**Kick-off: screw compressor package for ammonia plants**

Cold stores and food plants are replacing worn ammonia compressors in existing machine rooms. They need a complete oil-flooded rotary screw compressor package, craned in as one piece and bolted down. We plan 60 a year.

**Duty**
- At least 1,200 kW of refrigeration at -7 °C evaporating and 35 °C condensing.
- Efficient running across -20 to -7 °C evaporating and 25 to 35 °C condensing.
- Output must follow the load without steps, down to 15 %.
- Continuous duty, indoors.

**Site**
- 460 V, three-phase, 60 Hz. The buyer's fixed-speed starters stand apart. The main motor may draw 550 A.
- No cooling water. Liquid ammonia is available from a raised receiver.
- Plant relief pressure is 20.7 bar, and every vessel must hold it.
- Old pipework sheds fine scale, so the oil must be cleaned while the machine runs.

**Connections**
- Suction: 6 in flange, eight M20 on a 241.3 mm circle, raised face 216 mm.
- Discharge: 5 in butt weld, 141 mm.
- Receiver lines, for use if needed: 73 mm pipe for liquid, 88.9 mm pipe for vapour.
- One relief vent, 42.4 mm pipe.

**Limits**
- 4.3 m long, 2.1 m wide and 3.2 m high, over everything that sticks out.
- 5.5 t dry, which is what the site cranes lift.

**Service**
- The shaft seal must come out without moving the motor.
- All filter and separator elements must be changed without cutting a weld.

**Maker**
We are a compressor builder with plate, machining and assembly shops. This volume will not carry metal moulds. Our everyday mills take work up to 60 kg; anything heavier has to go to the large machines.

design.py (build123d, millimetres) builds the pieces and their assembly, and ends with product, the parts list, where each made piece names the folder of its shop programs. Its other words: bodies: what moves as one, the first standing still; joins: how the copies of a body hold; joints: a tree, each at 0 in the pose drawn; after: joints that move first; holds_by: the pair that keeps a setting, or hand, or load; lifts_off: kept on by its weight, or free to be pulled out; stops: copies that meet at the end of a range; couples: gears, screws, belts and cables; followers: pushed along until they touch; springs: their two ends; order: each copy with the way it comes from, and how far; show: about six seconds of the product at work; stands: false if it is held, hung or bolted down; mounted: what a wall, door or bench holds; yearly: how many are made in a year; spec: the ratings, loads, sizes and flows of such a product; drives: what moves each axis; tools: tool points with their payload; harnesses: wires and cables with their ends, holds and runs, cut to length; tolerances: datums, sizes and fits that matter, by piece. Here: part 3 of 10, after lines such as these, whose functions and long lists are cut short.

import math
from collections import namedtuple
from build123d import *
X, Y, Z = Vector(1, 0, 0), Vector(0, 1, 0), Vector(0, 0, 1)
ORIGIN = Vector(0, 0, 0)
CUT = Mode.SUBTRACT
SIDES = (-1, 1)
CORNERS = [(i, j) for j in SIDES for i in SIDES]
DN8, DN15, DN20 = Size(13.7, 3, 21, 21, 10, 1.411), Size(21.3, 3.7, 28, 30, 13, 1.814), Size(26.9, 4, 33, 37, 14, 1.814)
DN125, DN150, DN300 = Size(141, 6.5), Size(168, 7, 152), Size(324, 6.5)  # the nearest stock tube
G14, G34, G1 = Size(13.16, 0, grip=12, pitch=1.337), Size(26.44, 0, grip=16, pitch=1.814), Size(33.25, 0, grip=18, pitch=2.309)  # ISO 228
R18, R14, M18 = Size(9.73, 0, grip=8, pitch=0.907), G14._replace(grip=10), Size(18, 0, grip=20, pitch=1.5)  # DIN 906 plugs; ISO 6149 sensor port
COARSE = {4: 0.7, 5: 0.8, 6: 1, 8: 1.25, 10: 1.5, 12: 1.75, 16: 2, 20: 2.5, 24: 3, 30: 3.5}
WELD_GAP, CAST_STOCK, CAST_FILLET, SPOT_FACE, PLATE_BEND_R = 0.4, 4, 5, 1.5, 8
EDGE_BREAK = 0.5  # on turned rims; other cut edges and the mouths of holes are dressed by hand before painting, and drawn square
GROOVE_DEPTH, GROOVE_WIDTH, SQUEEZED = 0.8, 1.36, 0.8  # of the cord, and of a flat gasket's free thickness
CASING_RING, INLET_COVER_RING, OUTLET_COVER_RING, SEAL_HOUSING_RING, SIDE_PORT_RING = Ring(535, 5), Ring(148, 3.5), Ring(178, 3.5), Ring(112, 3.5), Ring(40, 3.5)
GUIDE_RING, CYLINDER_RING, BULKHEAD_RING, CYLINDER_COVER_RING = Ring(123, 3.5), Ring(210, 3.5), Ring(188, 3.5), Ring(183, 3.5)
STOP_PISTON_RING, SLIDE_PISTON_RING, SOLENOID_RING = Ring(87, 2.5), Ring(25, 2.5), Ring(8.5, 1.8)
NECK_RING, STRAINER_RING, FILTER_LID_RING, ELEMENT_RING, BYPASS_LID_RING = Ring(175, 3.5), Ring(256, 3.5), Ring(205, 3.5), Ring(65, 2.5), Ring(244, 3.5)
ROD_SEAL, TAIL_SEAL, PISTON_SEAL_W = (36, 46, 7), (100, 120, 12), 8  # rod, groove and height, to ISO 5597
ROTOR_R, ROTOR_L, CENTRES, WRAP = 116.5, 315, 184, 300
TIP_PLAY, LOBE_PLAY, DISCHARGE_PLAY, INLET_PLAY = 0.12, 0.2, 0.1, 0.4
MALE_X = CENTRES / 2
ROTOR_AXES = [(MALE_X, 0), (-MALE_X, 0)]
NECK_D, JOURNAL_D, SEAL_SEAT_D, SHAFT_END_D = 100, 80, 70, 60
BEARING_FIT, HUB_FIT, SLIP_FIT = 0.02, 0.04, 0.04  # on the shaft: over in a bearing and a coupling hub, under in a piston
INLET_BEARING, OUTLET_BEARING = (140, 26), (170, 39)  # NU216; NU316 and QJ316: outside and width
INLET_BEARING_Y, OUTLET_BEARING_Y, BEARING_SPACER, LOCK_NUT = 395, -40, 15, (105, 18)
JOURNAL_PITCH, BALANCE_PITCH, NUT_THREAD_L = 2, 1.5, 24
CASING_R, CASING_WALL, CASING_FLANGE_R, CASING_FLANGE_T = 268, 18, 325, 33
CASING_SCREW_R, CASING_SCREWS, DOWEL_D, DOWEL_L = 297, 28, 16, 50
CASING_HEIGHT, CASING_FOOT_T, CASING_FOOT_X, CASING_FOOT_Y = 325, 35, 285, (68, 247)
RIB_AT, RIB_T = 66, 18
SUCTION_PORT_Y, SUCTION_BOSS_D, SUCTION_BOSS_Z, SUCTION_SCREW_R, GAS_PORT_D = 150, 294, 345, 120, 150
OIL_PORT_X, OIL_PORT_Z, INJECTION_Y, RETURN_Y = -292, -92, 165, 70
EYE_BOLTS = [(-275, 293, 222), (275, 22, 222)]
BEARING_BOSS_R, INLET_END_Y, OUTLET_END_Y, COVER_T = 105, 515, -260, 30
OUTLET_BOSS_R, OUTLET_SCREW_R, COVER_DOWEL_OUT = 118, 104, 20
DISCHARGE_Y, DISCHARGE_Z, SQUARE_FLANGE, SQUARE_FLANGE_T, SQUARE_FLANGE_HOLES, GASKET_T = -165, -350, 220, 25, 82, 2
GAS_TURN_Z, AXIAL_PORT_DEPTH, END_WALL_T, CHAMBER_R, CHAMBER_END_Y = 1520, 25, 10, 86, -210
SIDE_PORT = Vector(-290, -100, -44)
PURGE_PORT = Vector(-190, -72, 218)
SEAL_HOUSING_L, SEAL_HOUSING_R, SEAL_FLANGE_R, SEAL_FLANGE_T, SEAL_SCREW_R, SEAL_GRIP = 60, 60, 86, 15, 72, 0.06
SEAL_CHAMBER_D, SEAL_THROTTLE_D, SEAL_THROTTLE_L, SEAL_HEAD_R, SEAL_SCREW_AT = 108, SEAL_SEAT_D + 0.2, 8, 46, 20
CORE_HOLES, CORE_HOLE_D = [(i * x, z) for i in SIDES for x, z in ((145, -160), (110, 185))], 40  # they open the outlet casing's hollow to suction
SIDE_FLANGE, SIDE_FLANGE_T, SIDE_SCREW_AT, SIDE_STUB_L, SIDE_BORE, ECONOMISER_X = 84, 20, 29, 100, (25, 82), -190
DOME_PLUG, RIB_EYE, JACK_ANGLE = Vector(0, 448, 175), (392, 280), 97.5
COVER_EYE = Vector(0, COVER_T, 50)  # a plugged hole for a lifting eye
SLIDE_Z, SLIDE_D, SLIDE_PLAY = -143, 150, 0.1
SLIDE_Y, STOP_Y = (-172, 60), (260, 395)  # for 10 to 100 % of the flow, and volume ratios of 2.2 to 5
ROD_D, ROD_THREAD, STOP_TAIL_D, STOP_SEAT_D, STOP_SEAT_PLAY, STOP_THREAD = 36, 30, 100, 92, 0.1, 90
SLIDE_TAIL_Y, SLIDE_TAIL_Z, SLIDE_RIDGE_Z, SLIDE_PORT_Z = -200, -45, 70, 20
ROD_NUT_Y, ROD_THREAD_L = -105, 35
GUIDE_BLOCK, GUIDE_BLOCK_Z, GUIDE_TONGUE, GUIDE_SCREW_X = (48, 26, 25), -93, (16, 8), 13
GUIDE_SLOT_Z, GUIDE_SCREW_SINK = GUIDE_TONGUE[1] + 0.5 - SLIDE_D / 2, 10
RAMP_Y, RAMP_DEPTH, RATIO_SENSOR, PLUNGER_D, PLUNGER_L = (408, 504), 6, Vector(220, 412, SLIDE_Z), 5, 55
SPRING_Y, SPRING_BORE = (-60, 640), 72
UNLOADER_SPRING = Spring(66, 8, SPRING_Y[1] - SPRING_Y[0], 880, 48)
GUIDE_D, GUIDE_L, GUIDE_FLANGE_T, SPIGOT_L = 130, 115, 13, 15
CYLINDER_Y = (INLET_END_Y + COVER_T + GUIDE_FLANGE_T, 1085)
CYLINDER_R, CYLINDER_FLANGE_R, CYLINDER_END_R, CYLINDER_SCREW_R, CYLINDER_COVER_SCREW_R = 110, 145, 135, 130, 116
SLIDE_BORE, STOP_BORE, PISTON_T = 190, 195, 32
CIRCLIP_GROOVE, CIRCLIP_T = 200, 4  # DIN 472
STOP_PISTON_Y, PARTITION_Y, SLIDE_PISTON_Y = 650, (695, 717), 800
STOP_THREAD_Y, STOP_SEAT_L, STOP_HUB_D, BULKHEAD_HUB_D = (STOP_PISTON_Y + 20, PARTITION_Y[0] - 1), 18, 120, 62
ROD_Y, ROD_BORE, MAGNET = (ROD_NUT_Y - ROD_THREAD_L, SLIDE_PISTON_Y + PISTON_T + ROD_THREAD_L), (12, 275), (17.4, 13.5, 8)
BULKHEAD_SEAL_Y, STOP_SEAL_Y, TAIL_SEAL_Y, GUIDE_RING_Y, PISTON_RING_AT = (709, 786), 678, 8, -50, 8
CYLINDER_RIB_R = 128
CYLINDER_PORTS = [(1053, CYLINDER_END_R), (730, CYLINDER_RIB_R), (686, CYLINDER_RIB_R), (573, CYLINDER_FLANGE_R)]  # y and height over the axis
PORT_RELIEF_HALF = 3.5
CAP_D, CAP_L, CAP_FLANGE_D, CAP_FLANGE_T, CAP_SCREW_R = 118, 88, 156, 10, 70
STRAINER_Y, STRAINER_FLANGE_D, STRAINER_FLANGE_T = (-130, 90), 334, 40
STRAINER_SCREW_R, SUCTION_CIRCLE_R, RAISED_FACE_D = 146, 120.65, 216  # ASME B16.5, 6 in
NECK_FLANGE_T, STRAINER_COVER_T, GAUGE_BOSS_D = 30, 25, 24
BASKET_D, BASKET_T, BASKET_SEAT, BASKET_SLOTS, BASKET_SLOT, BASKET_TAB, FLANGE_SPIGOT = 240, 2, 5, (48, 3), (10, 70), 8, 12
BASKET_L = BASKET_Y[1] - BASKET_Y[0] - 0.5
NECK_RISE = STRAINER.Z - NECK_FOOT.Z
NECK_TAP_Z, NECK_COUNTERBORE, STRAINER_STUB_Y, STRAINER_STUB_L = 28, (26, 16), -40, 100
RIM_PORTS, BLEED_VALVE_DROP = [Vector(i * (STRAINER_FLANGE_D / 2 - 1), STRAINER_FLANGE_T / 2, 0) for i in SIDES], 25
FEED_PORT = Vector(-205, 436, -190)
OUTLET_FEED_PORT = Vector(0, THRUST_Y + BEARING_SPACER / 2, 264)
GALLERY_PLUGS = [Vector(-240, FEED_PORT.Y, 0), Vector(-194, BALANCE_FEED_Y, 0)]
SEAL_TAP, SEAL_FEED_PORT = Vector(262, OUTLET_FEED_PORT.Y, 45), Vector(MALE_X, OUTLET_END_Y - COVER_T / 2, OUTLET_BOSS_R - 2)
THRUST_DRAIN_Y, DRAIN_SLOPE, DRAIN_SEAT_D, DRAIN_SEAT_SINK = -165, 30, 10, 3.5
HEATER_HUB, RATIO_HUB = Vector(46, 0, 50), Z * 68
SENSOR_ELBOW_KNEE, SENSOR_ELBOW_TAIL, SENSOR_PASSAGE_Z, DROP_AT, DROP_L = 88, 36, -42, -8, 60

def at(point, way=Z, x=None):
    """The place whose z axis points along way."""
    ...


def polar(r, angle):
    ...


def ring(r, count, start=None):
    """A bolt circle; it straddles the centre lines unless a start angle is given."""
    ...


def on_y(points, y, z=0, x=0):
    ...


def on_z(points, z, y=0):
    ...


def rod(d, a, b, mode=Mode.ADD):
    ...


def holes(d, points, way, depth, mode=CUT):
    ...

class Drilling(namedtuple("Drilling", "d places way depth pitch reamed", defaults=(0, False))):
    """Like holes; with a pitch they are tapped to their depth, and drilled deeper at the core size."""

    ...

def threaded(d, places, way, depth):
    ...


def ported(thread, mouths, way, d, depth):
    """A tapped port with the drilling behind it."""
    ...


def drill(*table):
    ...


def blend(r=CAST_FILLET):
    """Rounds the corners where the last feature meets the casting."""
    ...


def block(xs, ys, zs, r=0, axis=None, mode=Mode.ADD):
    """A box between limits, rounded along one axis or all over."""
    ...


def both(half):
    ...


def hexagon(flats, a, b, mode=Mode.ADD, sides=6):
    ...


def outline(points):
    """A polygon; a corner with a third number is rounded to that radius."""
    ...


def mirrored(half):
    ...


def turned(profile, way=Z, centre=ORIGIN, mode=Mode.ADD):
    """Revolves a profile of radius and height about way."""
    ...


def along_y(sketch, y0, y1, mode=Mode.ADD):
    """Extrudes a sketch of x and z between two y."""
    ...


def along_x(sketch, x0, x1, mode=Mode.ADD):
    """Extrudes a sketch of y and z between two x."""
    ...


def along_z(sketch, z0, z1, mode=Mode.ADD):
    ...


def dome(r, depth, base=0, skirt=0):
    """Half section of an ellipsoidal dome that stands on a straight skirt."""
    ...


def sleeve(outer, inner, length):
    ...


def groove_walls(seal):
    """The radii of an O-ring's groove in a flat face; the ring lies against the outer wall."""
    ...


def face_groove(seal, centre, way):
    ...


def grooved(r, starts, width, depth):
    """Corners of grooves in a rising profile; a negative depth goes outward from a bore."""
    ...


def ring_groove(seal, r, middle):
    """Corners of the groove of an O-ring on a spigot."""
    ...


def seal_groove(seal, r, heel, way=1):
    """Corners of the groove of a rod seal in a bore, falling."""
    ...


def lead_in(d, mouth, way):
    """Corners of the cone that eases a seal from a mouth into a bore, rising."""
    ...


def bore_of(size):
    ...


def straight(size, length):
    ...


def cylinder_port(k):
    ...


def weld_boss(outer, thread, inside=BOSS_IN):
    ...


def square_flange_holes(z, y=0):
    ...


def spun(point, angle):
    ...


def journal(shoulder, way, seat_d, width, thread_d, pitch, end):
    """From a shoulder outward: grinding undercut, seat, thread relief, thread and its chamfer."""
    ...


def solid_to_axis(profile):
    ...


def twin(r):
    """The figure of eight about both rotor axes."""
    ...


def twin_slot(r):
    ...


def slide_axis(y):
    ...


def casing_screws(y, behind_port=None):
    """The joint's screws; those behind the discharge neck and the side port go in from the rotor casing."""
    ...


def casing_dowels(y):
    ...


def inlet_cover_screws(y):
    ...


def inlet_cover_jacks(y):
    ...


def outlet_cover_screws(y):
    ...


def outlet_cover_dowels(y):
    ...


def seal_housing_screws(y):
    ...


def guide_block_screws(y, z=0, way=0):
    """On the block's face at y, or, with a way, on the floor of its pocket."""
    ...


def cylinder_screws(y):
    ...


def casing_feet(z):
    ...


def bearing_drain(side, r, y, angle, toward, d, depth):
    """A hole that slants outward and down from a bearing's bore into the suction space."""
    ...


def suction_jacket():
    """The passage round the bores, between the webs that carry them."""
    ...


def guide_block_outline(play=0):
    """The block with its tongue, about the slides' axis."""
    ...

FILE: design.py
def rotor_casting():
    t, end, sole, stock = CASING_FLANGE_T, ROTOR_L, -CASING_HEIGHT, CAST_STOCK
    with BuildPart() as casting:
        rod(2 * CASING_R, Y * -stock, Y * (end + stock))
        block((OIL_PORT_X - SPOT_FACE, -220), (140, 250), (OIL_PORT_Z - 26, 40), 10, Axis.X)
        blend()
        rod(36, (OIL_PORT_X - SPOT_FACE, RETURN_Y, OIL_PORT_Z), (-220, RETURN_Y, OIL_PORT_Z))
        blend()
        rod(SUCTION_BOSS_D, (0, SUCTION_PORT_Y, 150), (0, SUCTION_PORT_Y, SUCTION_BOSS_Z + stock))
        blend()
        block(both(314), (-stock, end + stock), (RIB_AT - RIB_T / 2, RIB_AT + RIB_T / 2), CAST_FILLET, Axis.Y)
        blend()
        with BuildSketch() as flange:
            Circle(CASING_FLANGE_R)
            for i in SIDES:
                add(outline([(i * 190, sole - stock), (i * 318, sole - stock), (i * 318, -60), (i * 190, -60)]))
            fillet([v for v in flange.vertices() if abs(abs(v.X) - 190) < 1 and v.Y > sole], 12)
        for leg, foot in (((-stock, t), (10, 100)), ((end - t, end + stock), (end - 100, end - 10))):
            along_y(flange.sketch, *leg)
            for i in SIDES:
                block((i * 235, i * 318), foot, (sole - stock, sole + CASING_FOOT_T + SPOT_FACE), 8, Axis.Z)
        for x, y, z in EYE_BOLTS:
            block((x - math.copysign(38, x), x + math.copysign(22, x)), (y - 22, y + 22), (110, z + SPOT_FACE), 6, Axis.Z)
        along_y(suction_jacket(), t, end + stock, CUT)
        r = GAS_PORT_D / 2
        turned([(0, 205), (r + 35, 205), (r + 35, 262, 20), (r, 300, 20), (r, SUCTION_BOSS_Z + stock), (0, SUCTION_BOSS_Z + stock)], Z, Y * SUCTION_PORT_Y, CUT)
        along_y(twin(ROTOR_R - stock), -stock, end + stock, CUT)
        block(both(25), (-stock, end + stock), (SLIDE_Z, 0), mode=CUT)
        rod(SLIDE_D - 2 * stock, slide_axis(-stock), slide_axis(end + stock), CUT)
        block(both(110), (130, STOP_Y[0]), (SLIDE_Z - 45, SLIDE_Z + 5), 12, Axis.X, CUT)  # bypass windows
        holes(CORE_HOLE_D, on_y(CORE_HOLES, -stock), Y, t + stock)
    return casting.part


def rotor_casing_bores():
    return [*(Drilling(2 * (ROTOR_R + TIP_PLAY), [axis], Y, ROTOR_L) for axis in on_y(ROTOR_AXES, 0)), Drilling(SLIDE_D, [slide_axis(0)], Y, ROTOR_L)]


def rotor_casing_holes():
    t, end = CASING_FLANGE_T, ROTOR_L
    injection, oil_return = (Vector(OIL_PORT_X, y, OIL_PORT_Z) for y in (INJECTION_Y, RETURN_Y))
    return [spot_faces(45, [injection, oil_return], X), spot_faces(42, EYE_BOLTS, -Z),
            *ported(G34, [injection], X, 14, 150), *ported(G14, [oil_return], X, 8, 140),  # both open into closed pockets of the female
            threaded(16, casing_screws(end), -Y, t), threaded(16, casing_screws(0, False), Y, t), Drilling(17.5, casing_screws(0, True), Y, t),
            Drilling(DOWEL_D, casing_dowels(0), Y, t, reamed=True), Drilling(DOWEL_D, casing_dowels(end), -Y, t, reamed=True),
            threaded(6, guide_block_screws(0, SLIDE_Z, 1), Y, 14), threaded(6, guide_block_screws(end, SLIDE_Z, -1), -Y, 14),
            threaded(16, on_z(ring(SUCTION_SCREW_R, 8), SUCTION_BOSS_Z, SUCTION_PORT_Y), -Z, 30),
            Drilling(26, casing_feet(-CASING_HEIGHT), Z, CASING_FOOT_T + SPOT_FACE), threaded(20, EYE_BOLTS, -Z, 35)]


def spot_faces(d, seats, way, over=SPOT_FACE):
    """Flat seats for heads and fittings, cut into a cast face."""
    return Drilling(d, [Vector(p) - way * over for p in seats], way, over)


def foot_seats():
    """The washers' seats are milled from the side: the outline in y and z, and the x at which each ends."""
    z = CASING_FOOT_T - CASING_HEIGHT
    return [([(p.Y + u, z + v, 6.5) for u, v in mirrored([(30, 0), (30, 20)])], p.X - math.copysign(26, p.X)) for p in casing_feet(z)]


def make_rotor_casing():
    with BuildPart() as casing:
        add(rotor_casting())
        block(both(400), (0, ROTOR_L), (-CASING_HEIGHT, SUCTION_BOSS_Z), mode=Mode.INTERSECT)
        drill(*rotor_casing_bores())
        for y, way in ((0, 1), (ROTOR_L, -1)):
            face_groove(CASING_RING, Y * y, Y * way)
            along_y(Pos(0, SLIDE_Z) * outline(guide_block_outline()), *sorted((y, y + way * GUIDE_BLOCK[2])), CUT)
        for seat, x in foot_seats():
            along_x(outline(seat), *sorted((x, math.copysign(CASING_FLANGE_R, x))), CUT)
        drill(*rotor_casing_holes())
    return casing.part


def inlet_cover_outline():
    with BuildSketch() as shape:
        add(twin_slot(BEARING_BOSS_R))
        with Locations((0, SLIDE_Z)):
            Circle(CYLINDER_FLANGE_R + 3)
        fillet([v for v in shape.vertices() if SLIDE_Z + 10 < v.Y < -50], 30)
    return shape.sketch


def boss_section(r, slide_r):
    """The bosses round both shafts and the slides, run together."""
    with BuildSketch() as shape:
        add(twin_slot(r))
        with Locations((0, SLIDE_Z)):
            Circle(slide_r)
        fillet([v for v in shape.vertices() if abs(math.hypot(v.X, v.Y - SLIDE_Z) - slide_r) < 0.1 and v.Y > SLIDE_Z + 1], 12)
    return shape.sketch


def inlet_casting():
    stock, crown = CAST_STOCK, 112
    face, back, end = ROTOR_L - stock, ROTOR_L + CASING_FLANGE_T + SPOT_FACE, INLET_END_Y + stock
    with BuildPart() as room:  # the suction space
        turned(dome(CASING_R - CASING_WALL, crown - CASING_WALL, face, back - face + 6), Y)
        along_y(boss_section(BEARING_BOSS_R, BEARING_BOSS_R), INLET_BEARING_Y - 15, end, CUT)
        along_y(twin_slot(CENTRES - ROTOR_R), face, end, CUT)
        rod(2 * BEARING_BOSS_R, slide_axis(face), slide_axis(end), CUT)
        block(both(35), (face, end), (-CASING_R, SLIDE_Z), mode=CUT)
        along_y(outline([(-MALE_X, 0), (-190, -115, 10), (-90, -150)]), face, back - 10, CUT)  # the wall that closes off the female's flutes
        block((FEED_PORT.X - 24, FEED_PORT.X + 24), (FEED_PORT.Y - 24, end), (FEED_PORT.Z, 24), 10, Axis.Z, CUT)
        rod(36, RATIO_SENSOR, slide_axis(RATIO_SENSOR.Y), CUT)
        rod(36, DOME_PLUG, DOME_PLUG - Y * 36, CUT)
    with BuildPart() as casting:
        turned(dome(CASING_R, crown, face, back - face + 6), Y)
        turned([(0, face), (CASING_FLANGE_R, face), (CASING_FLANGE_R, back, 4), (0, back)], Y)
        blend()
        along_y(boss_section(BEARING_BOSS_R, BEARING_BOSS_R), back, end)
        blend(8)
        rod(36, DOME_PLUG + Y * SPOT_FACE, DOME_PLUG - Y * 36)
        blend()
        rod(36, RATIO_SENSOR + X * SPOT_FACE, slide_axis(RATIO_SENSOR.Y))
        for i in SIDES:
            add(rib(Plane.YZ.offset(i * RIB_AT), [(back - 10, 90), (back - 10, 314), (410, 314, 50), (474, 215, 90), (474, 90)]))
            blend(3)
            for z in both(RIB_AT):
                add(rib(Plane.XY.offset(z), [(i * 150, back - 10), (i * 314, back - 10), (i * 314, back + 18, 12), (i * 250, 462, 30), (i * 150, 484)]))
                blend(3)
        block((GALLERY_PLUGS[0].X - SPOT_FACE, -150), (back, FEED_PORT.Y + 22), both(RIB_AT), 8, Axis.Z)
        block((FEED_PORT.X - 24, FEED_PORT.X + 50), (back + 22, FEED_PORT.Y + 22), (FEED_PORT.Z - SPOT_FACE, -RIB_AT), 14, Axis.Z)
        along_y(inlet_cover_outline(), INLET_END_Y - 28, end)
        add(room.part, mode=CUT)
        holes(20, [(-2 * RIB_AT, *RIB_EYE)], X, 4 * RIB_AT)  # to lift it by
        holes(NECK_D - 2 * stock, on_y(ROTOR_AXES, face), Y, end - face)
        holes(INLET_BEARING[0] - 2 * stock, on_y(ROTOR_AXES, end), -Y, INLET_END_Y - INLET_BEARING_Y)
        holes(SLIDE_D - 2 * stock, [slide_axis(face)], Y, STOP_Y[1] - ROTOR_L)
        holes(GUIDE_D - 2 * stock, [slide_axis(face)], Y, end - face)
    return casting.part


def rib(plane, corners):
    """A rib about a plane; its free edges, between the second corner and the last, are rounded."""
    with BuildPart() as web:
        extrude((plane * outline(corners)).faces(), RIB_T / 2, both=True)
        root = plane.from_local_coords(corners[0][:2])
        rims = [e for side in web.faces().filter_by(plane) for e in side.edges()]
        fillet([e for e in rims if e.distance_to(root) > RIB_T], 4)
    return web.part


def inlet_casing_bores():
    return [Drilling(INLET_BEARING[0], on_y(ROTOR_AXES, INLET_END_Y), -Y, INLET_END_Y - INLET_BEARING_Y),
            Drilling(INLET_BEARING[0] - 12, on_y(ROTOR_AXES, INLET_BEARING_Y), -Y, 4),
            Drilling(NECK_D + 0.5, on_y(ROTOR_AXES, INLET_BEARING_Y), -Y, INLET_BEARING_Y - ROTOR_L),
            Drilling(GUIDE_D, [slide_axis(INLET_END_Y)], -Y, INLET_END_Y - STOP_Y[1]),
            Drilling(SLIDE_D + 0.5, [slide_axis(ROTOR_L)], Y, STOP_Y[1] + 3 - ROTOR_L)]


def inlet_drains():
    """Each starts on a spot face that is square to the drill."""
    drains = [bearing_drain(i, 57, INLET_BEARING_Y - 4, -60, -Y, 8, 36) for i in SIDES]
    return [*(drain._replace(d=DRAIN_SEAT_D, depth=drain.d + DRAIN_SEAT_SINK) for drain in drains), *drains]


def inlet_casing_holes():
    """Oil rises from the feed port, crosses both sleeves at the bearings, and goes back through the web to the balance piston."""
    back, (bearing_plug, balance_plug) = ROTOR_L + CASING_FLANGE_T, GALLERY_PLUGS
    return [spot_faces(28, casing_screws(back), -Y), spot_faces(26, [FEED_PORT], Z), spot_faces(26, GALLERY_PLUGS, X, 4),
            spot_faces(26, [DOME_PLUG], -Y), spot_faces(30, [RATIO_SENSOR], -X),
            *ported(G14, [FEED_PORT], Z, 10, 6 - FEED_PORT.Z), *ported(R14, [bearing_plug], X, 8, 26 - bearing_plug.X), *ported(R14, [balance_plug], X, 8, 26 - balance_plug.X),
            *ported(R18, [Y * INLET_END_Y], -Y, 6, INLET_END_Y - FEED_PORT.Y), *ported(R14, [DOME_PLUG], -Y, 8, 40), *ported(G14, [RATIO_SENSOR], -X, 11, RATIO_SENSOR.X - 60),
            *inlet_drains(),
            Drilling(17.5, casing_screws(back), -Y, CASING_FLANGE_T), Drilling(DOWEL_D, casing_dowels(back + SPOT_FACE), -Y, CASING_FLANGE_T + SPOT_FACE, reamed=True),
            threaded(12, inlet_cover_screws(INLET_END_Y), -Y, 24), threaded(12, cylinder_screws(INLET_END_Y)[6:], -Y, 28)]


def make_inlet_casing():
    with BuildPart() as casing:
        add(inlet_casting())
        block(both(400), (ROTOR_L, INLET_END_Y), both(400), mode=Mode.INTERSECT)
        drill(*inlet_casing_bores(), *inlet_casing_holes())
        turned(solid_to_axis(lead_in(GUIDE_D, INLET_END_Y, -1)), Y, slide_axis(0), CUT)
    return casing.part


def inlet_cover_holes():
    return [Drilling(13.5, inlet_cover_screws(COVER_T) + cylinder_screws(COVER_T)[6:], -Y, COVER_T),
            threaded(12, cylinder_screws(COVER_T)[:6], -Y, 20), threaded(12, inlet_cover_jacks(COVER_T), -Y, COVER_T), threaded(20, [COVER_EYE], -Y, COVER_T)]


def inlet_cover_bore():
    """The guide sleeve's O-ring passes it on the way to the casing."""
    d = GUIDE_D + 0.2
    return [(d / 2, 0), *lead_in(d, COVER_T, -1)]


def make_inlet_cover():
    with BuildPart() as cover:
        along_y(inlet_cover_outline(), 0, COVER_T)
        turned(solid_to_axis(inlet_cover_bore()), Y, slide_axis(0), CUT)
        for centre in on_y(ROTOR_AXES, 0):
            face_groove(INLET_COVER_RING, centre, Y)
        drill(*inlet_cover_holes())
    return cover.part


def discharge_chamber(clear):
    """The room round the slide valve's nose, so far from each rotor's axis."""
    with BuildSketch() as chamber:
        with Locations((0, SLIDE_Z)):
            Circle(CHAMBER_R)
        add(outline(mirrored([(30, SLIDE_Z), (30, -40)])))
        add(twin(clear), mode=CUT)
        fillet(chamber.vertices(), 4)
    return chamber.sketch


def outlet_casting():
    t, stock, crown = CASING_FLANGE_T + SPOT_FACE, CAST_STOCK, 144
    neck, neck_d, half = Vector(0, DISCHARGE_Y, DISCHARGE_Z - stock), GAS_PORT_D + 2 * CASING_WALL, SIDE_FLANGE / 2
    bosses = [(40, OUTLET_FEED_PORT, Z, 160), (36, PURGE_PORT, -X, 100), (36, SEAL_TAP, X, 80)]
    side_pad = (SIDE_PORT.X - stock, ECONOMISER_X), (SIDE_PORT.Y - half, SIDE_PORT.Y + half), (SIDE_PORT.Z - half, SIDE_PORT.Z + half), 12, Axis.X
    with BuildPart() as room:  # the hollow that the bearings drain into
        turned(dome(CASING_R - CASING_WALL, crown - CASING_WALL, t, 6), -Y)
        along_y(boss_section(OUTLET_BOSS_R, CHAMBER_R + CASING_WALL), OUTLET_END_Y, 0, CUT)
        block(both(60), (OUTLET_END_Y, 0), (-CASING_R, SLIDE_Z), mode=CUT)
        rod(neck_d, neck, slide_axis(DISCHARGE_Y), CUT)
        rod(44, (ECONOMISER_X, 0, SIDE_PORT.Z), (ECONOMISER_X, SIDE_PORT.Y, SIDE_PORT.Z), CUT)
        block(*side_pad, CUT)
        for d, mouth, way, length in bosses:
            rod(d, mouth, mouth - way * length, CUT)
    with BuildPart() as casting:
        turned(dome(CASING_R, crown, 0, t + 6), -Y)
        turned([(0, -stock), (CASING_FLANGE_R, -stock), (CASING_FLANGE_R, t, 4), (0, t)], -Y)
        blend()
        for d, mouth, way, length in bosses:
            rod(d, mouth + way * SPOT_FACE, mouth - way * length)
            blend(3)
        along_y(boss_section(OUTLET_BOSS_R, CHAMBER_R + CASING_WALL), -235, 0)
        blend()
        along_y(twin_slot(OUTLET_BOSS_R), OUTLET_END_Y - stock, -235)
        rod(neck_d, neck, (0, DISCHARGE_Y, -100))
        block(both(SQUARE_FLANGE / 2), (DISCHARGE_Y - SQUARE_FLANGE / 2, DISCHARGE_Y + SQUARE_FLANGE / 2), (neck.Z, DISCHARGE_Z + 32), 28, Axis.Z)
        blend()
        block(*side_pad)
        add(room.part, mode=CUT)
        holes(CORE_HOLE_D, on_y(CORE_HOLES, stock), -Y, t + stock + 1)
        holes(NECK_D - 2 * stock, on_y(ROTOR_AXES, stock), -Y, 60)
        holes(OUTLET_BEARING[0] - 2 * stock, on_y(ROTOR_AXES, OUTLET_END_Y - stock), Y, OUTLET_BEARING_Y - OUTLET_END_Y)
        along_y(discharge_chamber(ROTOR_R + stock), -END_WALL_T, stock, CUT)
        along_y(discharge_chamber(OUTLET_BEARING[0] / 2 + END_WALL_T), CHAMBER_END_Y, -END_WALL_T, CUT)
        turned([(0, 0), (GAS_PORT_D / 2, 0), (GAS_PORT_D / 2, SLIDE_Z + 15 - neck.Z, 30), (0, SLIDE_Z + 15 - neck.Z)], Z, neck, CUT)
    return casting.part


def bore_rim(side, first, last):
    """Corners of an arc just inside a rotor's bore, between two angles under the line of centres, with a tangent at each end."""
    r = ROTOR_R - TIP_PLAY
    corners = [(spun((r, -6), first), 1.5), (spun((r, r * math.tan(math.radians(last - first) / 2)), first), r), (spun((r, 9), last), 6.5)]
    return [(side * (MALE_X - p.X), -p.Y, radius) for p, radius in corners]


def axial_port():
    """The opening in the end wall: the slide valve's way, and two wings that the flutes uncover at a volume ratio of 5."""
    wings = [(24, -63, 40), (46, -56, 6.5), (25, 4, 6.5), (12, -48, 8), (-16, -48, 8), (-26, 5, 6.5), (-58, -65, 6.5), (-43, -76, 20)]
    return [*bore_rim(1, 37, 81)[::-1], *wings, *bore_rim(-1, 61, 81), *mirrored([(3 - CHAMBER_R, SLIDE_Z, 6.5)])]


def outlet_pads():
    """The boxes that are milled off for the cover and the side port's flange."""
    return [(both(400), (-400, OUTLET_END_Y), both(150)), ((-400, SIDE_PORT.X), (SIDE_PORT.Y - 50, SIDE_PORT.Y + 50), both(150))]


def outlet_casing_bores():
    return [Drilling(OUTLET_BEARING[0], on_y(ROTOR_AXES, OUTLET_END_Y), Y, OUTLET_BEARING_Y - OUTLET_END_Y),
            Drilling(OUTLET_BEARING[0] - 18, on_y(ROTOR_AXES, OUTLET_BEARING_Y), Y, 3),
            Drilling(NECK_D + 0.3, on_y(ROTOR_AXES, OUTLET_BEARING_Y), Y, -OUTLET_BEARING_Y)]


def outlet_casing_holes():
    """Oil falls from the feed port to a cross gallery, which serves both outer spacers and the tube to the shaft seal."""
    t = CASING_FLANGE_T
    return [spot_faces(28, casing_screws(-t, False), Y), spot_faces(26, [OUTLET_FEED_PORT], -Z, 4), spot_faces(26, [SEAL_TAP], -X, 4), spot_faces(26, [PURGE_PORT], X),
            *ported(G14, [OUTLET_FEED_PORT], -Z, 10, OUTLET_FEED_PORT.Z - SEAL_TAP.Z + 5), *ported(G14, [SEAL_TAP], -X, 8, SEAL_TAP.X + 30), *ported(DN8, [PURGE_PORT], X, 8, 100),
            *(bearing_drain(i, OUTLET_BEARING[0] / 2, THRUST_DRAIN_Y, -65, Y, 12, 80) for i in SIDES),
            Drilling(SIDE_BORE[0], [SIDE_PORT], X, ECONOMISER_X + 8.5 - SIDE_PORT.X), Drilling(16, [(ECONOMISER_X, 0, SIDE_PORT.Z)], -Y, -SIDE_PORT.Y), threaded(12, side_port_screws(0), X, 24),
            Drilling(17.5, casing_screws(-t, False), Y, t), threaded(16, casing_screws(0, True), -Y, t + SPOT_FACE), Drilling(DOWEL_D, casing_dowels(-t - SPOT_FACE), Y, t + SPOT_FACE, reamed=True),
            Drilling(DOWEL_D, outlet_cover_dowels(OUTLET_END_Y), Y, DOWEL_L - COVER_DOWEL_OUT + 2, reamed=True),
            threaded(12, outlet_cover_screws(OUTLET_END_Y), Y, 24), threaded(20, square_flange_holes(DISCHARGE_Z, DISCHARGE_Y), Z, 32)]


def make_outlet_casing():
    with BuildPart() as casing:
        add(outlet_casting())
        block(both(400), (-400, 0), (DISCHARGE_Z, 400), mode=Mode.INTERSECT)
        for pad in outlet_pads():
            block(*pad, mode=CUT)
        along_y(outline(axial_port()), -AXIAL_PORT_DEPTH, 0, CUT)
        drill(*outlet_casing_bores(), *outlet_casing_holes())
    return casing.part


def side_port_screws(out):
    return [SIDE_PORT + (-out, i * SIDE_SCREW_AT, j * SIDE_SCREW_AT) for i, j in CORNERS]


def side_flange_holes():
    return [Drilling(13.5, [Vector(i, j, 0) * SIDE_SCREW_AT for i, j in CORNERS], Z, SIDE_FLANGE_T)]


def side_stub_profile():
    return [(24, SIDE_FLANGE_T), (24, SIDE_STUB_L, 3), (0, SIDE_STUB_L)]


def make_side_port_flange():
    with BuildPart() as flange:  # the economiser port, with a capped stub
        block(both(SIDE_FLANGE / 2), both(SIDE_FLANGE / 2), (0, SIDE_FLANGE_T), 12, Axis.Z)
        turned([(0, SIDE_FLANGE_T), *side_stub_profile()])
        holes(SIDE_BORE[0], [ORIGIN], Z, SIDE_BORE[1])
        face_groove(SIDE_PORT_RING, ORIGIN, Z)
        drill(*side_flange_holes())
    return flange.part


def outlet_cover_holes():
    feed = SEAL_FEED_PORT - Y * OUTLET_END_Y
    return [Drilling(13.5, outlet_cover_screws(-COVER_T), Y, COVER_T), threaded(10, seal_housing_screws(-COVER_T), Y, 18), Drilling(DOWEL_D, outlet_cover_dowels(-COVER_T), Y, COVER_T, reamed=True),
            spot_faces(27, [feed], -Z, 2), *ported(G14, [feed], -Z, 6, feed.Z - SEAL_CHAMBER_D / 2 + 1)]


def make_outlet_cover():  # a close bore behind the seal keeps its chamber full of oil
    with BuildPart() as cover:
        inner, outer = groove_walls(OUTLET_COVER_RING)
        along_y(twin_slot(OUTLET_BOSS_R), -COVER_T, 0)
        holes(SEAL_THROTTLE_D, [X * MALE_X], -Y, COVER_T)
        holes(SEAL_CHAMBER_D, [(MALE_X, -SEAL_THROTTLE_L, 0)], -Y, COVER_T)
        along_y(twin_slot(outer) - twin_slot(inner), -GROOVE_DEPTH * OUTLET_COVER_RING.cord, 0, CUT)
        drill(*outlet_cover_holes())
    return cover.part


def make_outlet_cover_ring():  # a round O-ring, as it lies in the oval groove
    with BuildPart() as o_ring:
        path = twin_slot(sum(OUTLET_COVER_RING) / 2).wire()
        with BuildSketch(Plane(path @ 0, z_dir=path % 0)):
            Circle(OUTLET_COVER_RING.cord / 2)
        sweep(path=path)
    return o_ring.part

def seal_housing_holes():
    return [Drilling(11, on_z(ring(SEAL_SCREW_R, 6, 0), 0), Z, SEAL_FLANGE_T)]


def seal_housing_profile():
    r, spigot, end, t = SEAL_SEAT_D / 2 + 1, SEAL_CHAMBER_D / 2 - 0.05, SEAL_HOUSING_L, SEAL_FLANGE_T
    return [(49, -6), (spigot - 1, -6), (spigot, -5), (spigot, 0), (SEAL_FLANGE_R, 0), (SEAL_FLANGE_R, t), (SEAL_HOUSING_R, t, 2), (SEAL_HOUSING_R, end, 4),
            (r, end), (r, end - 12), (47.5, end - 12), (47.5, end - 27), (49, end - 30)]


def make_seal_housing():
    with BuildPart() as housing:
        turned(seal_housing_profile())
        face_groove(SEAL_HOUSING_RING, ORIGIN, Z)
        drill(*seal_housing_holes())
    return housing.part


def make_seal_seat():
    return sleeve(95 + SEAL_GRIP, SEAL_SEAT_D + 2, 15)


def seal_screws():
    return [at(Z * SEAL_SCREW_AT + way * (SEAL_SEAT_D / 2 + 10), way) for way in on_z(ring(1, 3, 30), 0)]


def make_seal_head():  # carbon nose, spring case and drive collar
    with BuildPart() as head:
        r, clear = SEAL_SEAT_D / 2 + 0.03, SEAL_SEAT_D / 2 + 1.5
        turned([(clear, 0), (42, 0), (42, 6), (SEAL_HEAD_R, 6), *grooved(SEAL_HEAD_R, [11], 2, 1), (SEAL_HEAD_R, 45), (r, 45), (r, 6), (clear, 6)])
        for screw in seal_screws():
            rod(6, Z * SEAL_SCREW_AT, screw.position + screw.z_axis.direction * 2, CUT)
    return head.part


# Slides and cylinder

def rotor_scallops():
    """What the rotor bores take from the top of a slide, about the slides' axis."""
    with BuildSketch() as scallops:
        with Locations((0, -SLIDE_Z)):
            add(twin(ROTOR_R + TIP_PLAY))
            Rectangle(20, -2 * (SLIDE_Z + SLIDE_RIDGE_Z))
    return scallops.sketch


def guide_slot(closed, opened):
    """The plan of the slot under a slide that the tongue of a guide block runs in."""
    return mirrored([(GUIDE_TONGUE[0] / 2, opened), (GUIDE_TONGUE[0] / 2, closed, 6.5)])


def cut_guide_slot(plan):
    along_z(outline(plan), -SLIDE_D / 2, GUIDE_SLOT_Z, CUT)


def slide_valve_profile():
    r, bore, pocket, heel = (SLIDE_D - SLIDE_PLAY) / 2, ROD_THREAD / 2, SPRING_BORE / 2, SLIDE_Y[1]
    return [(pocket, SLIDE_TAIL_Y), (r - 1, SLIDE_TAIL_Y), (r, SLIDE_TAIL_Y + 1), (r, heel), (pocket + 2, heel), (pocket, heel - 4), (pocket, SPRING_Y[0]), (bore, SPRING_Y[0]),
            (bore, ROD_NUT_Y), (pocket, ROD_NUT_Y)]


def slide_valve_slot():
    return guide_slot(GUIDE_BLOCK[2] + 10, SLIDE_TAIL_Y - 10)


def radial_port():
    return [(-70, SLIDE_Y[0] - 1), (0, SLIDE_Y[0] + 42, 12), (70, SLIDE_Y[0] - 1)]


def make_slide_valve():  # its tail stays on the guide block at full load
    with BuildPart() as slide:
        turned(slide_valve_profile(), Y)
        along_y(rotor_scallops(), SLIDE_TAIL_Y, SLIDE_Y[1], CUT)
        block(both(SLIDE_D), (SLIDE_TAIL_Y, SLIDE_Y[0]), (SLIDE_TAIL_Z, SLIDE_D), mode=CUT)
        along_z(outline(radial_port()), SLIDE_PORT_Z, SLIDE_D, CUT)
        cut_guide_slot(slide_valve_slot())
    return slide.part


def slide_stop_profile():
    r, tail, seat, crest, bore, pocket = (d / 2 for d in (SLIDE_D - SLIDE_PLAY, STOP_TAIL_D - SLIDE_PLAY, STOP_SEAT_D - STOP_SEAT_PLAY, STOP_THREAD, ROD_D + SLIDE_PLAY, SPRING_BORE))
    (nose, heel), (start, end), root = STOP_Y, STOP_THREAD_Y, crest - 0.75 * JOURNAL_PITCH
    return [(pocket + 2, nose), (r, nose), (r, heel - 1), (r - 1, heel), (tail, heel, 2), (tail, STOP_PISTON_Y - 5), (tail - 1.5, STOP_PISTON_Y), (seat, STOP_PISTON_Y),
            *ring_groove(STOP_PISTON_RING, seat, STOP_PISTON_Y + PISTON_RING_AT), (seat, start - 4), (root, start - 4), (root, start), (crest, start), (crest, end - 1.5), (root, end),
            (bore, end), *seal_groove(ROD_SEAL, bore, STOP_SEAL_Y), (bore, SPRING_Y[1]), (pocket, SPRING_Y[1]), (pocket, nose + 4)]


def slide_stop_slot():
    return guide_slot(ROTOR_L - GUIDE_BLOCK[2] - 10, STOP_Y[1] + 10)


def ramp_x(y):
    """The flat on the stop's tail that the ratio sensor's plunger rides on."""
    return (STOP_TAIL_D - SLIDE_PLAY) / 2 - RAMP_DEPTH * (y - RAMP_Y[0]) / (RAMP_Y[1] - RAMP_Y[0])


def ramp_plan():
    start, end = RAMP_Y[0] - 2, RAMP_Y[1]
    return [(ramp_x(start), start), (ramp_x(end), end, 11), (STOP_TAIL_D / 2 + 12, end)]


def make_slide_stop():
    with BuildPart() as stop:
        turned(slide_stop_profile(), Y)
        along_y(rotor_scallops(), STOP_Y[0], STOP_Y[1] + 2, CUT)
        along_z(outline(ramp_plan()), *both(STOP_TAIL_D / 2), CUT)
        cut_guide_slot(slide_stop_slot())
    return stop.part


def guide_block_holes():
    return [Drilling(6.6, guide_block_screws(0), Y, GUIDE_BLOCK[2]), Drilling(11, guide_block_screws(0), Y, GUIDE_SCREW_SINK)]


def make_guide_block():  # it keeps a slide from turning into the rotors
    with BuildPart() as guide:
        along_y(outline(guide_block_outline(SLIP_FIT)), 0, GUIDE_BLOCK[2])
        drill(*guide_block_holes())
    return guide.part


def slide_rod_profile():
    r, seat, pitch = ROD_D / 2, ROD_THREAD - SLIP_FIT, COARSE[ROD_THREAD]
    in_slide = journal(SPRING_Y[0], -1, seat, SPRING_Y[0] - ROD_NUT_Y, ROD_THREAD, pitch, ROD_Y[0])
    in_piston = journal(SLIDE_PISTON_Y, 1, seat, PISTON_T, ROD_THREAD, pitch, ROD_Y[1])
    return [*in_slide[::-1], (r, SPRING_Y[0]), (r, SLIDE_PISTON_Y - 3), (r - 0.8, SLIDE_PISTON_Y), *in_piston[:3], *ring_groove(SLIDE_PISTON_RING, seat / 2, SLIDE_PISTON_Y + PISTON_RING_AT), *in_piston[3:]]


def slide_rod_holes():
    return [Drilling(d, [Y * ROD_Y[1]], -Y, depth) for d, depth in (ROD_BORE, (MAGNET[0] + 0.1, MAGNET[2]))]


def make_slide_rod():  # hollow for the position sensor
    with BuildPart() as shaft:
        turned(solid_to_axis(slide_rod_profile()), Y)
        drill(*slide_rod_holes())
    return shaft.part


def coil(spring):
    return sleeve(spring.outer, spring.outer - 2 * spring.wire, spring.fitted)


def make_unloader_spring():
    return coil(UNLOADER_SPRING)


def guide_sleeve_holes():
    return [Drilling(13.5, on_y(ring(CYLINDER_SCREW_R, 12), GUIDE_FLANGE_T), -Y, GUIDE_FLANGE_T)]


def make_guide_sleeve():
    with BuildPart() as guide:
        r, bore, t, spigot, rim = (GUIDE_D - SLIP_FIT) / 2, STOP_TAIL_D / 2, GUIDE_FLANGE_T, STOP_BORE / 2 - 0.05, CYLINDER_FLANGE_R - 2
        turned([(bore + 1, -GUIDE_L), (r - 2, -GUIDE_L), (r, 4 - GUIDE_L), *ring_groove(GUIDE_RING, r, GUIDE_RING_Y), (r, 0), (rim, 0), (rim, t), (spigot, t), (spigot, t + 7), (spigot - 1, t + 8),
                (70, t + 8), (70, t + SPIGOT_L), (bore, t + SPIGOT_L), *seal_groove(TAIL_SEAL, bore, TAIL_SEAL_Y), (bore, 1 - GUIDE_L)], Y)
        drill(*guide_sleeve_holes())
    return guide.part


def piston_rim(bore):
    r = bore / 2 - 0.15
    return [(r - 1, 0), (r, 1), *grooved(r, [(PISTON_T - PISTON_SEAL_W) / 2], PISTON_SEAL_W, 5.85), (r, PISTON_T - 1), (r - 1, PISTON_T)]


def stop_piston_screw():
    return threaded(6, [Vector(STOP_HUB_D / 2, 0, PISTON_T + 6.5)], -X, (STOP_HUB_D - STOP_THREAD) / 2 + 1)


def make_stop_piston():
    with BuildPart() as piston:
        hub, seat, step = PARTITION_Y[0] - STOP_PISTON_Y, STOP_SEAT_D / 2, STOP_SEAT_L
        turned([(seat + 0.6, 0), *piston_rim(STOP_BORE), (STOP_HUB_D / 2, PISTON_T), (STOP_HUB_D / 2, hub), (STOP_THREAD / 2, hub), (STOP_THREAD / 2, step), (seat, step), (seat, 2)])
        drill(stop_piston_screw())
    return piston.part


def make_slide_piston():
    with BuildPart() as piston:
        turned([(ROD_THREAD / 2 + 0.5, 0), *piston_rim(SLIDE_BORE), (ROD_THREAD / 2, PISTON_T), (ROD_THREAD / 2, 1.5)])
    return piston.part


def make_piston_seal(bore):  # a slipper on a rubber ring
    with BuildPart() as seal:
        r, half = bore / 2, PISTON_SEAL_W / 2 - 0.02
        side = [(r, half), (r - 2.2, half), (r - 2.2, 2.6), (r - 6.8, 2.6, 2.5)]
        turned([*side, *((u, -v, *radius) for u, v, *radius in side[::-1])])
    return seal.part


def make_cylinder_bulkhead():  # its long hub ends the slide valve's stroke
    with BuildPart() as wall:
        r, bore, t, hub = STOP_BORE / 2 - 0.03, (ROD_D + SLIDE_PLAY) / 2, PARTITION_Y[1] - PARTITION_Y[0], SLIDE_PISTON_Y - PARTITION_Y[0]
        near, far = (y - PARTITION_Y[0] for y in BULKHEAD_SEAL_Y)
        turned([(bore, 0), (r, 0), *ring_groove(BULKHEAD_RING, r, t / 2), (r, t), (BULKHEAD_HUB_D / 2, t, 5), (BULKHEAD_HUB_D / 2, hub - 1), (BULKHEAD_HUB_D / 2 - 1, hub),
                (bore, hub), *seal_groove(ROD_SEAL, bore, far), *seal_groove(ROD_SEAL, bore, near, -1)])
    return wall.part


def make_bulkhead_circlip():
    with BuildPart() as clip:
        add(sleeve(CIRCLIP_GROOVE, CIRCLIP_GROOVE - 26, CIRCLIP_T))
        block((0, STOP_BORE), both(12), (0, CIRCLIP_T), mode=CUT)
        holes(4, on_z([polar(92, angle) for angle in both(11)], 0), Z, CIRCLIP_T)
    return clip.part


def cylinder_casting():
    (start, end), r, stock = CYLINDER_Y, CYLINDER_R, CAST_STOCK
    with BuildPart() as casting:
        turned([(0, start - stock), (CYLINDER_FLANGE_R, start - stock), (CYLINDER_FLANGE_R, start + COVER_T, 2), (r + 8, start + COVER_T, 2.5), (r + 8, 690, 6), (r + 3, 696, 6), (r + 3, 745, 5),
                (r + 13, 750, 4), (r + 13, 768, 4), (r, 774, 5), (r, 960, 6), (r + 7, 967, 6), (r + 7, end - 50, 5), (CYLINDER_END_R, end - 46, 3), (CYLINDER_END_R, end + stock), (0, end + stock)], Y)
        block(both(CYLINDER_RIB_R), (start + 10, end - 20), both(8), 3, Axis.Y)
        block(both(8), (start + 10, end - 20), both(CYLINDER_RIB_R), 3, Axis.Y)
        block(both(17), (668, 748), (0, CYLINDER_RIB_R + 0.5), 12, Axis.Z)
        holes(SLIDE_BORE - 2 * stock, [Y * (start - stock)], Y, end - start + 2 * stock)
    return casting.part


def cylinder_bore():
    """Both bores, with lead-ins; reliefs keep the seals off the edges of two ports and of the circlip's groove as they go in."""
    (start, end), (clip, step), (inner, outer) = CYLINDER_Y, PARTITION_Y, (y for y, _ in CYLINDER_PORTS[2:])
    reliefs = [(outer - PORT_RELIEF_HALF, outer + PORT_RELIEF_HALF), (inner - PORT_RELIEF_HALF, clip)]
    return [*lead_in(STOP_BORE, start, 1), *(p for relief in reliefs for y, way in zip(relief, SIDES) for p in lead_in(STOP_BORE, y, way)),
            (STOP_BORE / 2, step), (SLIDE_BORE / 2, step), *lead_in(SLIDE_BORE, end, -1)]


def circlip_groove():
    return grooved(STOP_BORE / 2, [PARTITION_Y[0] - CIRCLIP_T - 0.15], CIRCLIP_T + 0.15, (STOP_BORE - CIRCLIP_GROOVE) / 2)


def cylinder_holes():
    (start, end), mouths = CYLINDER_Y, [cylinder_port(k) - Z * SLIDE_Z for k in range(len(CYLINDER_PORTS))]
    return [spot_faces(26, mouths, -Z, 2), *ported(G14, mouths, -Z, 6, 55),
            Drilling(13.5, on_y(ring(CYLINDER_SCREW_R, 12), start), Y, COVER_T), threaded(12, on_y(ring(CYLINDER_COVER_SCREW_R, 8), end), -Y, 24)]


def make_unloader_cylinder():
    with BuildPart() as cylinder:
        add(cylinder_casting())
        block(both(200), CYLINDER_Y, both(200), mode=Mode.INTERSECT)
        turned(solid_to_axis(cylinder_bore()), Y, mode=CUT)
        turned(circlip_groove(), Y, mode=CUT)
        face_groove(CYLINDER_RING, Y * CYLINDER_Y[0], Y)
        drill(*cylinder_holes())
    return cylinder.part


def cylinder_cover_holes():
    return [Drilling(13.5, on_y(ring(CYLINDER_COVER_SCREW_R, 8), COVER_T), -Y, COVER_T), threaded(6, on_y(ring(CAP_SCREW_R, 4), COVER_T), -Y, 14),
            threaded(12, [Vector(-CYLINDER_COVER_SCREW_R, COVER_T, 0)], -Y, COVER_T),  # for a jacking screw
            *ported(M18, [Y * COVER_T], -Y, 13.5, COVER_T + SPIGOT_L),
            Drilling(12, [Vector(0, COVER_T, SENSOR_PASSAGE_Z)], -Y, 23), *ported(DN15, [Vector(0, COVER_T / 2, -CYLINDER_END_R)], Z, 12, 95)]  # the sensor's lead


def cylinder_cover_profile():
    spigot = SLIDE_BORE / 2 - 0.05
    return [(0, -SPIGOT_L), (spigot - 1, -SPIGOT_L), (spigot, 2 - SPIGOT_L), *ring_groove(CYLINDER_COVER_RING, spigot, -PISTON_RING_AT), (spigot, 0),
            (CYLINDER_END_R, 0), (CYLINDER_END_R, COVER_T, 2), (0, COVER_T)]


def make_cylinder_cover():
    with BuildPart() as cover:
        turned(cylinder_cover_profile(), Y)
        drill(*cylinder_cover_holes())
    return cover.part


def cap_holes():
    return [Drilling(6.6, on_y(ring(CAP_SCREW_R, 4), 0), Y, CAP_FLANGE_T)]


def cap_profile(stock=0):
    r, rim = CAP_D / 2, CAP_FLANGE_D / 2
    return [(r - 4, -stock), (rim + stock, -stock), (rim + 0.8 * stock, CAP_FLANGE_T), (r + 2, CAP_FLANGE_T, 3), (r - 1, CAP_L, 6), (0, CAP_L), (0, CAP_L - 6), (r - 7, CAP_L - 6, 3)]


def make_indicator_cap():
    with BuildPart() as cap:
        turned(cap_profile(), Y)
        drill(*cap_holes())
    return cap.part


def make_slide_sensor():
    with BuildPart() as sensor:
        turned([(0, -315), (5, -315), (5, -M18.grip), (M18.d / 2, -M18.grip), (M18.d / 2, 0), (22, 0), (22, 58), (0, 58)])
        hexagon(46, ORIGIN, Z * 12)
    return sensor.part


def plunger_tip():
    return ramp_x(RATIO_SENSOR.Y) - RATIO_SENSOR.X


def make_ratio_sensor():
    with BuildPart() as sensor:
        r, nose, collar = PLUNGER_D / 2 + 0.03, plunger_tip() + 18, plunger_tip() + PLUNGER_L
        turned([(r, nose), (5, nose), (5, -G14.grip), (G14.d / 2, -G14.grip), (G14.d / 2, 0), (11, 0), (11, 44), (14, 47), (14, RATIO_HUB.Z), (0, RATIO_HUB.Z),
                (0, collar + 4), (r + 1, collar + 4), (r + 1, collar - RAMP_DEPTH), (r, collar - RAMP_DEPTH)])
        hexagon(24, ORIGIN, Z * 14)
        holes(DN15.d, [RATIO_HUB], -Z, DN15.grip + 3)
    return sensor.part


def make_ratio_plunger():
    with BuildPart() as plunger:
        r, tip = PLUNGER_D / 2, plunger_tip()
        turned([(0, tip), (r, tip, r - 0.1), (r, tip + PLUNGER_L), (r + 1, tip + PLUNGER_L), (r + 1, tip + PLUNGER_L + 3), (0, tip + PLUNGER_L + 3)])
    return plunger.part


# Suction strainer

def strainer_body_holes():
    return [Drilling(DN150.d + 0.3, [Z * -DN300.d / 2], Z, 50), Drilling(DN20.d + 0.3, [Vector(-DN300.d / 2, STRAINER_STUB_Y, 0)], X, 10)]


def make_strainer_body():
    with BuildPart() as body:
        rod(DN300.d, Y * STRAINER_Y[0], Y * STRAINER_Y[1])
        rod(bore_of(DN300), Y * STRAINER_Y[0], Y * STRAINER_Y[1], CUT)
        drill(*strainer_body_holes())
    return body.part


def strainer_neck_holes():
    return [Drilling(GAUGE_BOSS_D + WELD_GAP, [Vector(0, DN150.d / 2, NECK_TAP_Z)], -Y, 10)]


def make_strainer_neck():  # its end follows the body's bore
    with BuildPart() as neck:
        add(straight(DN150, NECK_RISE))
        holes(bore_of(DN300), [(0, -DN150.d, NECK_RISE)], Y, 2 * DN150.d)
        drill(*strainer_neck_holes())
    return neck.part


def make_gauge_boss():
    return weld_boss(GAUGE_BOSS_D, G14, 8)


def strainer_stub_holes():
    return ported(G14, [Z * STRAINER_STUB_L], -Z, 10, STRAINER_STUB_L)


def make_strainer_stub():
    with BuildPart() as boss:
        turned([(0, 0), (DN20.d / 2, 0), (DN20.d / 2, STRAINER_STUB_L - 1), (DN20.d / 2 - 1, STRAINER_STUB_L), (0, STRAINER_STUB_L)])
        drill(*strainer_stub_holes())
    return boss.part


def neck_flange_holes():
    places = on_z(ring(SUCTION_SCREW_R, 8), NECK_FLANGE_T)
    return [Drilling(17.5, places, -Z, NECK_FLANGE_T), Drilling(NECK_COUNTERBORE[0], places, -Z, NECK_COUNTERBORE[1])]


def make_neck_flange():
    with BuildPart() as flange:
        r, bore, t = SUCTION_BOSS_D / 2, bore_of(DN150) / 2, NECK_FLANGE_T
        turned([(bore, 0), (r - 1, 0), (r, 1), (r, t - 1), (r - 1, t), (bore, t)])
        face_groove(NECK_RING, ORIGIN, Z)
        drill(*neck_flange_holes())
    return flange.part


def suction_flange_profile():
    """The check plate and the basket seat in the recess of its spigot."""
    t, r, rim, seat, spigot = STRAINER_FLANGE_T, bore_of(DN150) / 2, STRAINER_FLANGE_D / 2, BASKET_D / 2 + 0.25, (bore_of(DN300) - WELD_GAP) / 2
    return [(r, BASKET_SEAT - FLANGE_SPIGOT), (seat, BASKET_SEAT - FLANGE_SPIGOT), (seat, -FLANGE_SPIGOT), (spigot, -FLANGE_SPIGOT), (spigot, 0), (rim - EDGE_BREAK, 0), (rim, EDGE_BREAK), (rim, t - 2, 3),
            (RAISED_FACE_D / 2, t - 2), (RAISED_FACE_D / 2, t - EDGE_BREAK), (RAISED_FACE_D / 2 - EDGE_BREAK, t), (r + 1, t), (r, t - 1)]


def suction_flange_holes():
    """The bleed comes in behind the check plate; the thermometer's well is blind."""
    t, (bleed, well) = STRAINER_FLANGE_T, RIM_PORTS
    return [threaded(20, on_y(ring(SUCTION_CIRCLE_R, 8), t - 2), -Y, 26), spot_faces(26, [bleed], X), spot_faces(26, [well], -X), *ported(G14, [bleed], X, 8, 30), *ported(G14, [well], -X, 6.5, 80),
            Drilling(6, [Vector(bleed.X + 25, -FLANGE_SPIGOT, 0)], Y, FLANGE_SPIGOT + t / 2),
            Drilling(10, [Vector((BASKET_D - BASKET_T) / 2, -FLANGE_SPIGOT, 0)], Y, BASKET_SEAT + BASKET_TAB + 1)]  # for the basket's tab


def make_suction_flange():
    with BuildPart() as flange:
        turned(suction_flange_profile(), Y)
        drill(*suction_flange_holes())
    return flange.part


def strainer_ring_holes():
    return [threaded(16, on_z(ring(STRAINER_SCREW_R, 8), COVER_T), -Z, 24)]


def make_strainer_ring():
    with BuildPart() as flange:
        bore, rim, spigot = BASKET_D / 2 + 2, STRAINER_FLANGE_D / 2, (bore_of(DN300) - WELD_GAP) / 2
        turned([(bore, -FLANGE_SPIGOT), (spigot, -FLANGE_SPIGOT), (spigot, 0), (rim, 0), (rim, COVER_T - 1), (rim - 1, COVER_T), (bore, COVER_T)])
        drill(*strainer_ring_holes())
    return flange.part


def strainer_cover_holes():
    return [Drilling(17.5, on_z(ring(STRAINER_SCREW_R, 8), 0), Z, STRAINER_COVER_T)]


def make_strainer_cover():
    with BuildPart() as cover:
        seat, rim = BASKET_D / 2 + 0.25, STRAINER_FLANGE_D / 2
        turned([(0, BASKET_SEAT), (seat, BASKET_SEAT), (seat, 0), (rim - 1, 0), (rim, 1), (rim, STRAINER_COVER_T, 3), (0, STRAINER_COVER_T)])
        face_groove(STRAINER_RING, ORIGIN, Z)
        drill(*strainer_cover_holes())
    return cover.part


def basket_rows():
    return [BASKET_L * (k + 0.5) / BASKET_SLOTS[1] for k in range(BASKET_SLOTS[1])]


def make_strainer_basket():  # the cage of the gauze, with a tab against turning
    with BuildPart() as basket:
        add(sleeve(BASKET_D, BASKET_D - 2 * BASKET_T, BASKET_L + BASKET_TAB))
        with BuildSketch(Plane.XY.offset(BASKET_L)):
            Circle(BASKET_D)
            with Locations((BASKET_D / 2, 0)):
                Rectangle(BASKET_TAB, BASKET_TAB, mode=CUT)
        extrude(amount=BASKET_TAB, mode=CUT)
        with BuildSketch(*(Plane((*way, z), x_dir=Z, z_dir=way) for z in basket_rows() for way in ring(BASKET_D / 2, BASKET_SLOTS[0]))):
            SlotOverall(BASKET_SLOT[1], BASKET_SLOT[0])
        extrude(amount=2 * BASKET_T, both=True, mode=CUT)
    return basket.part
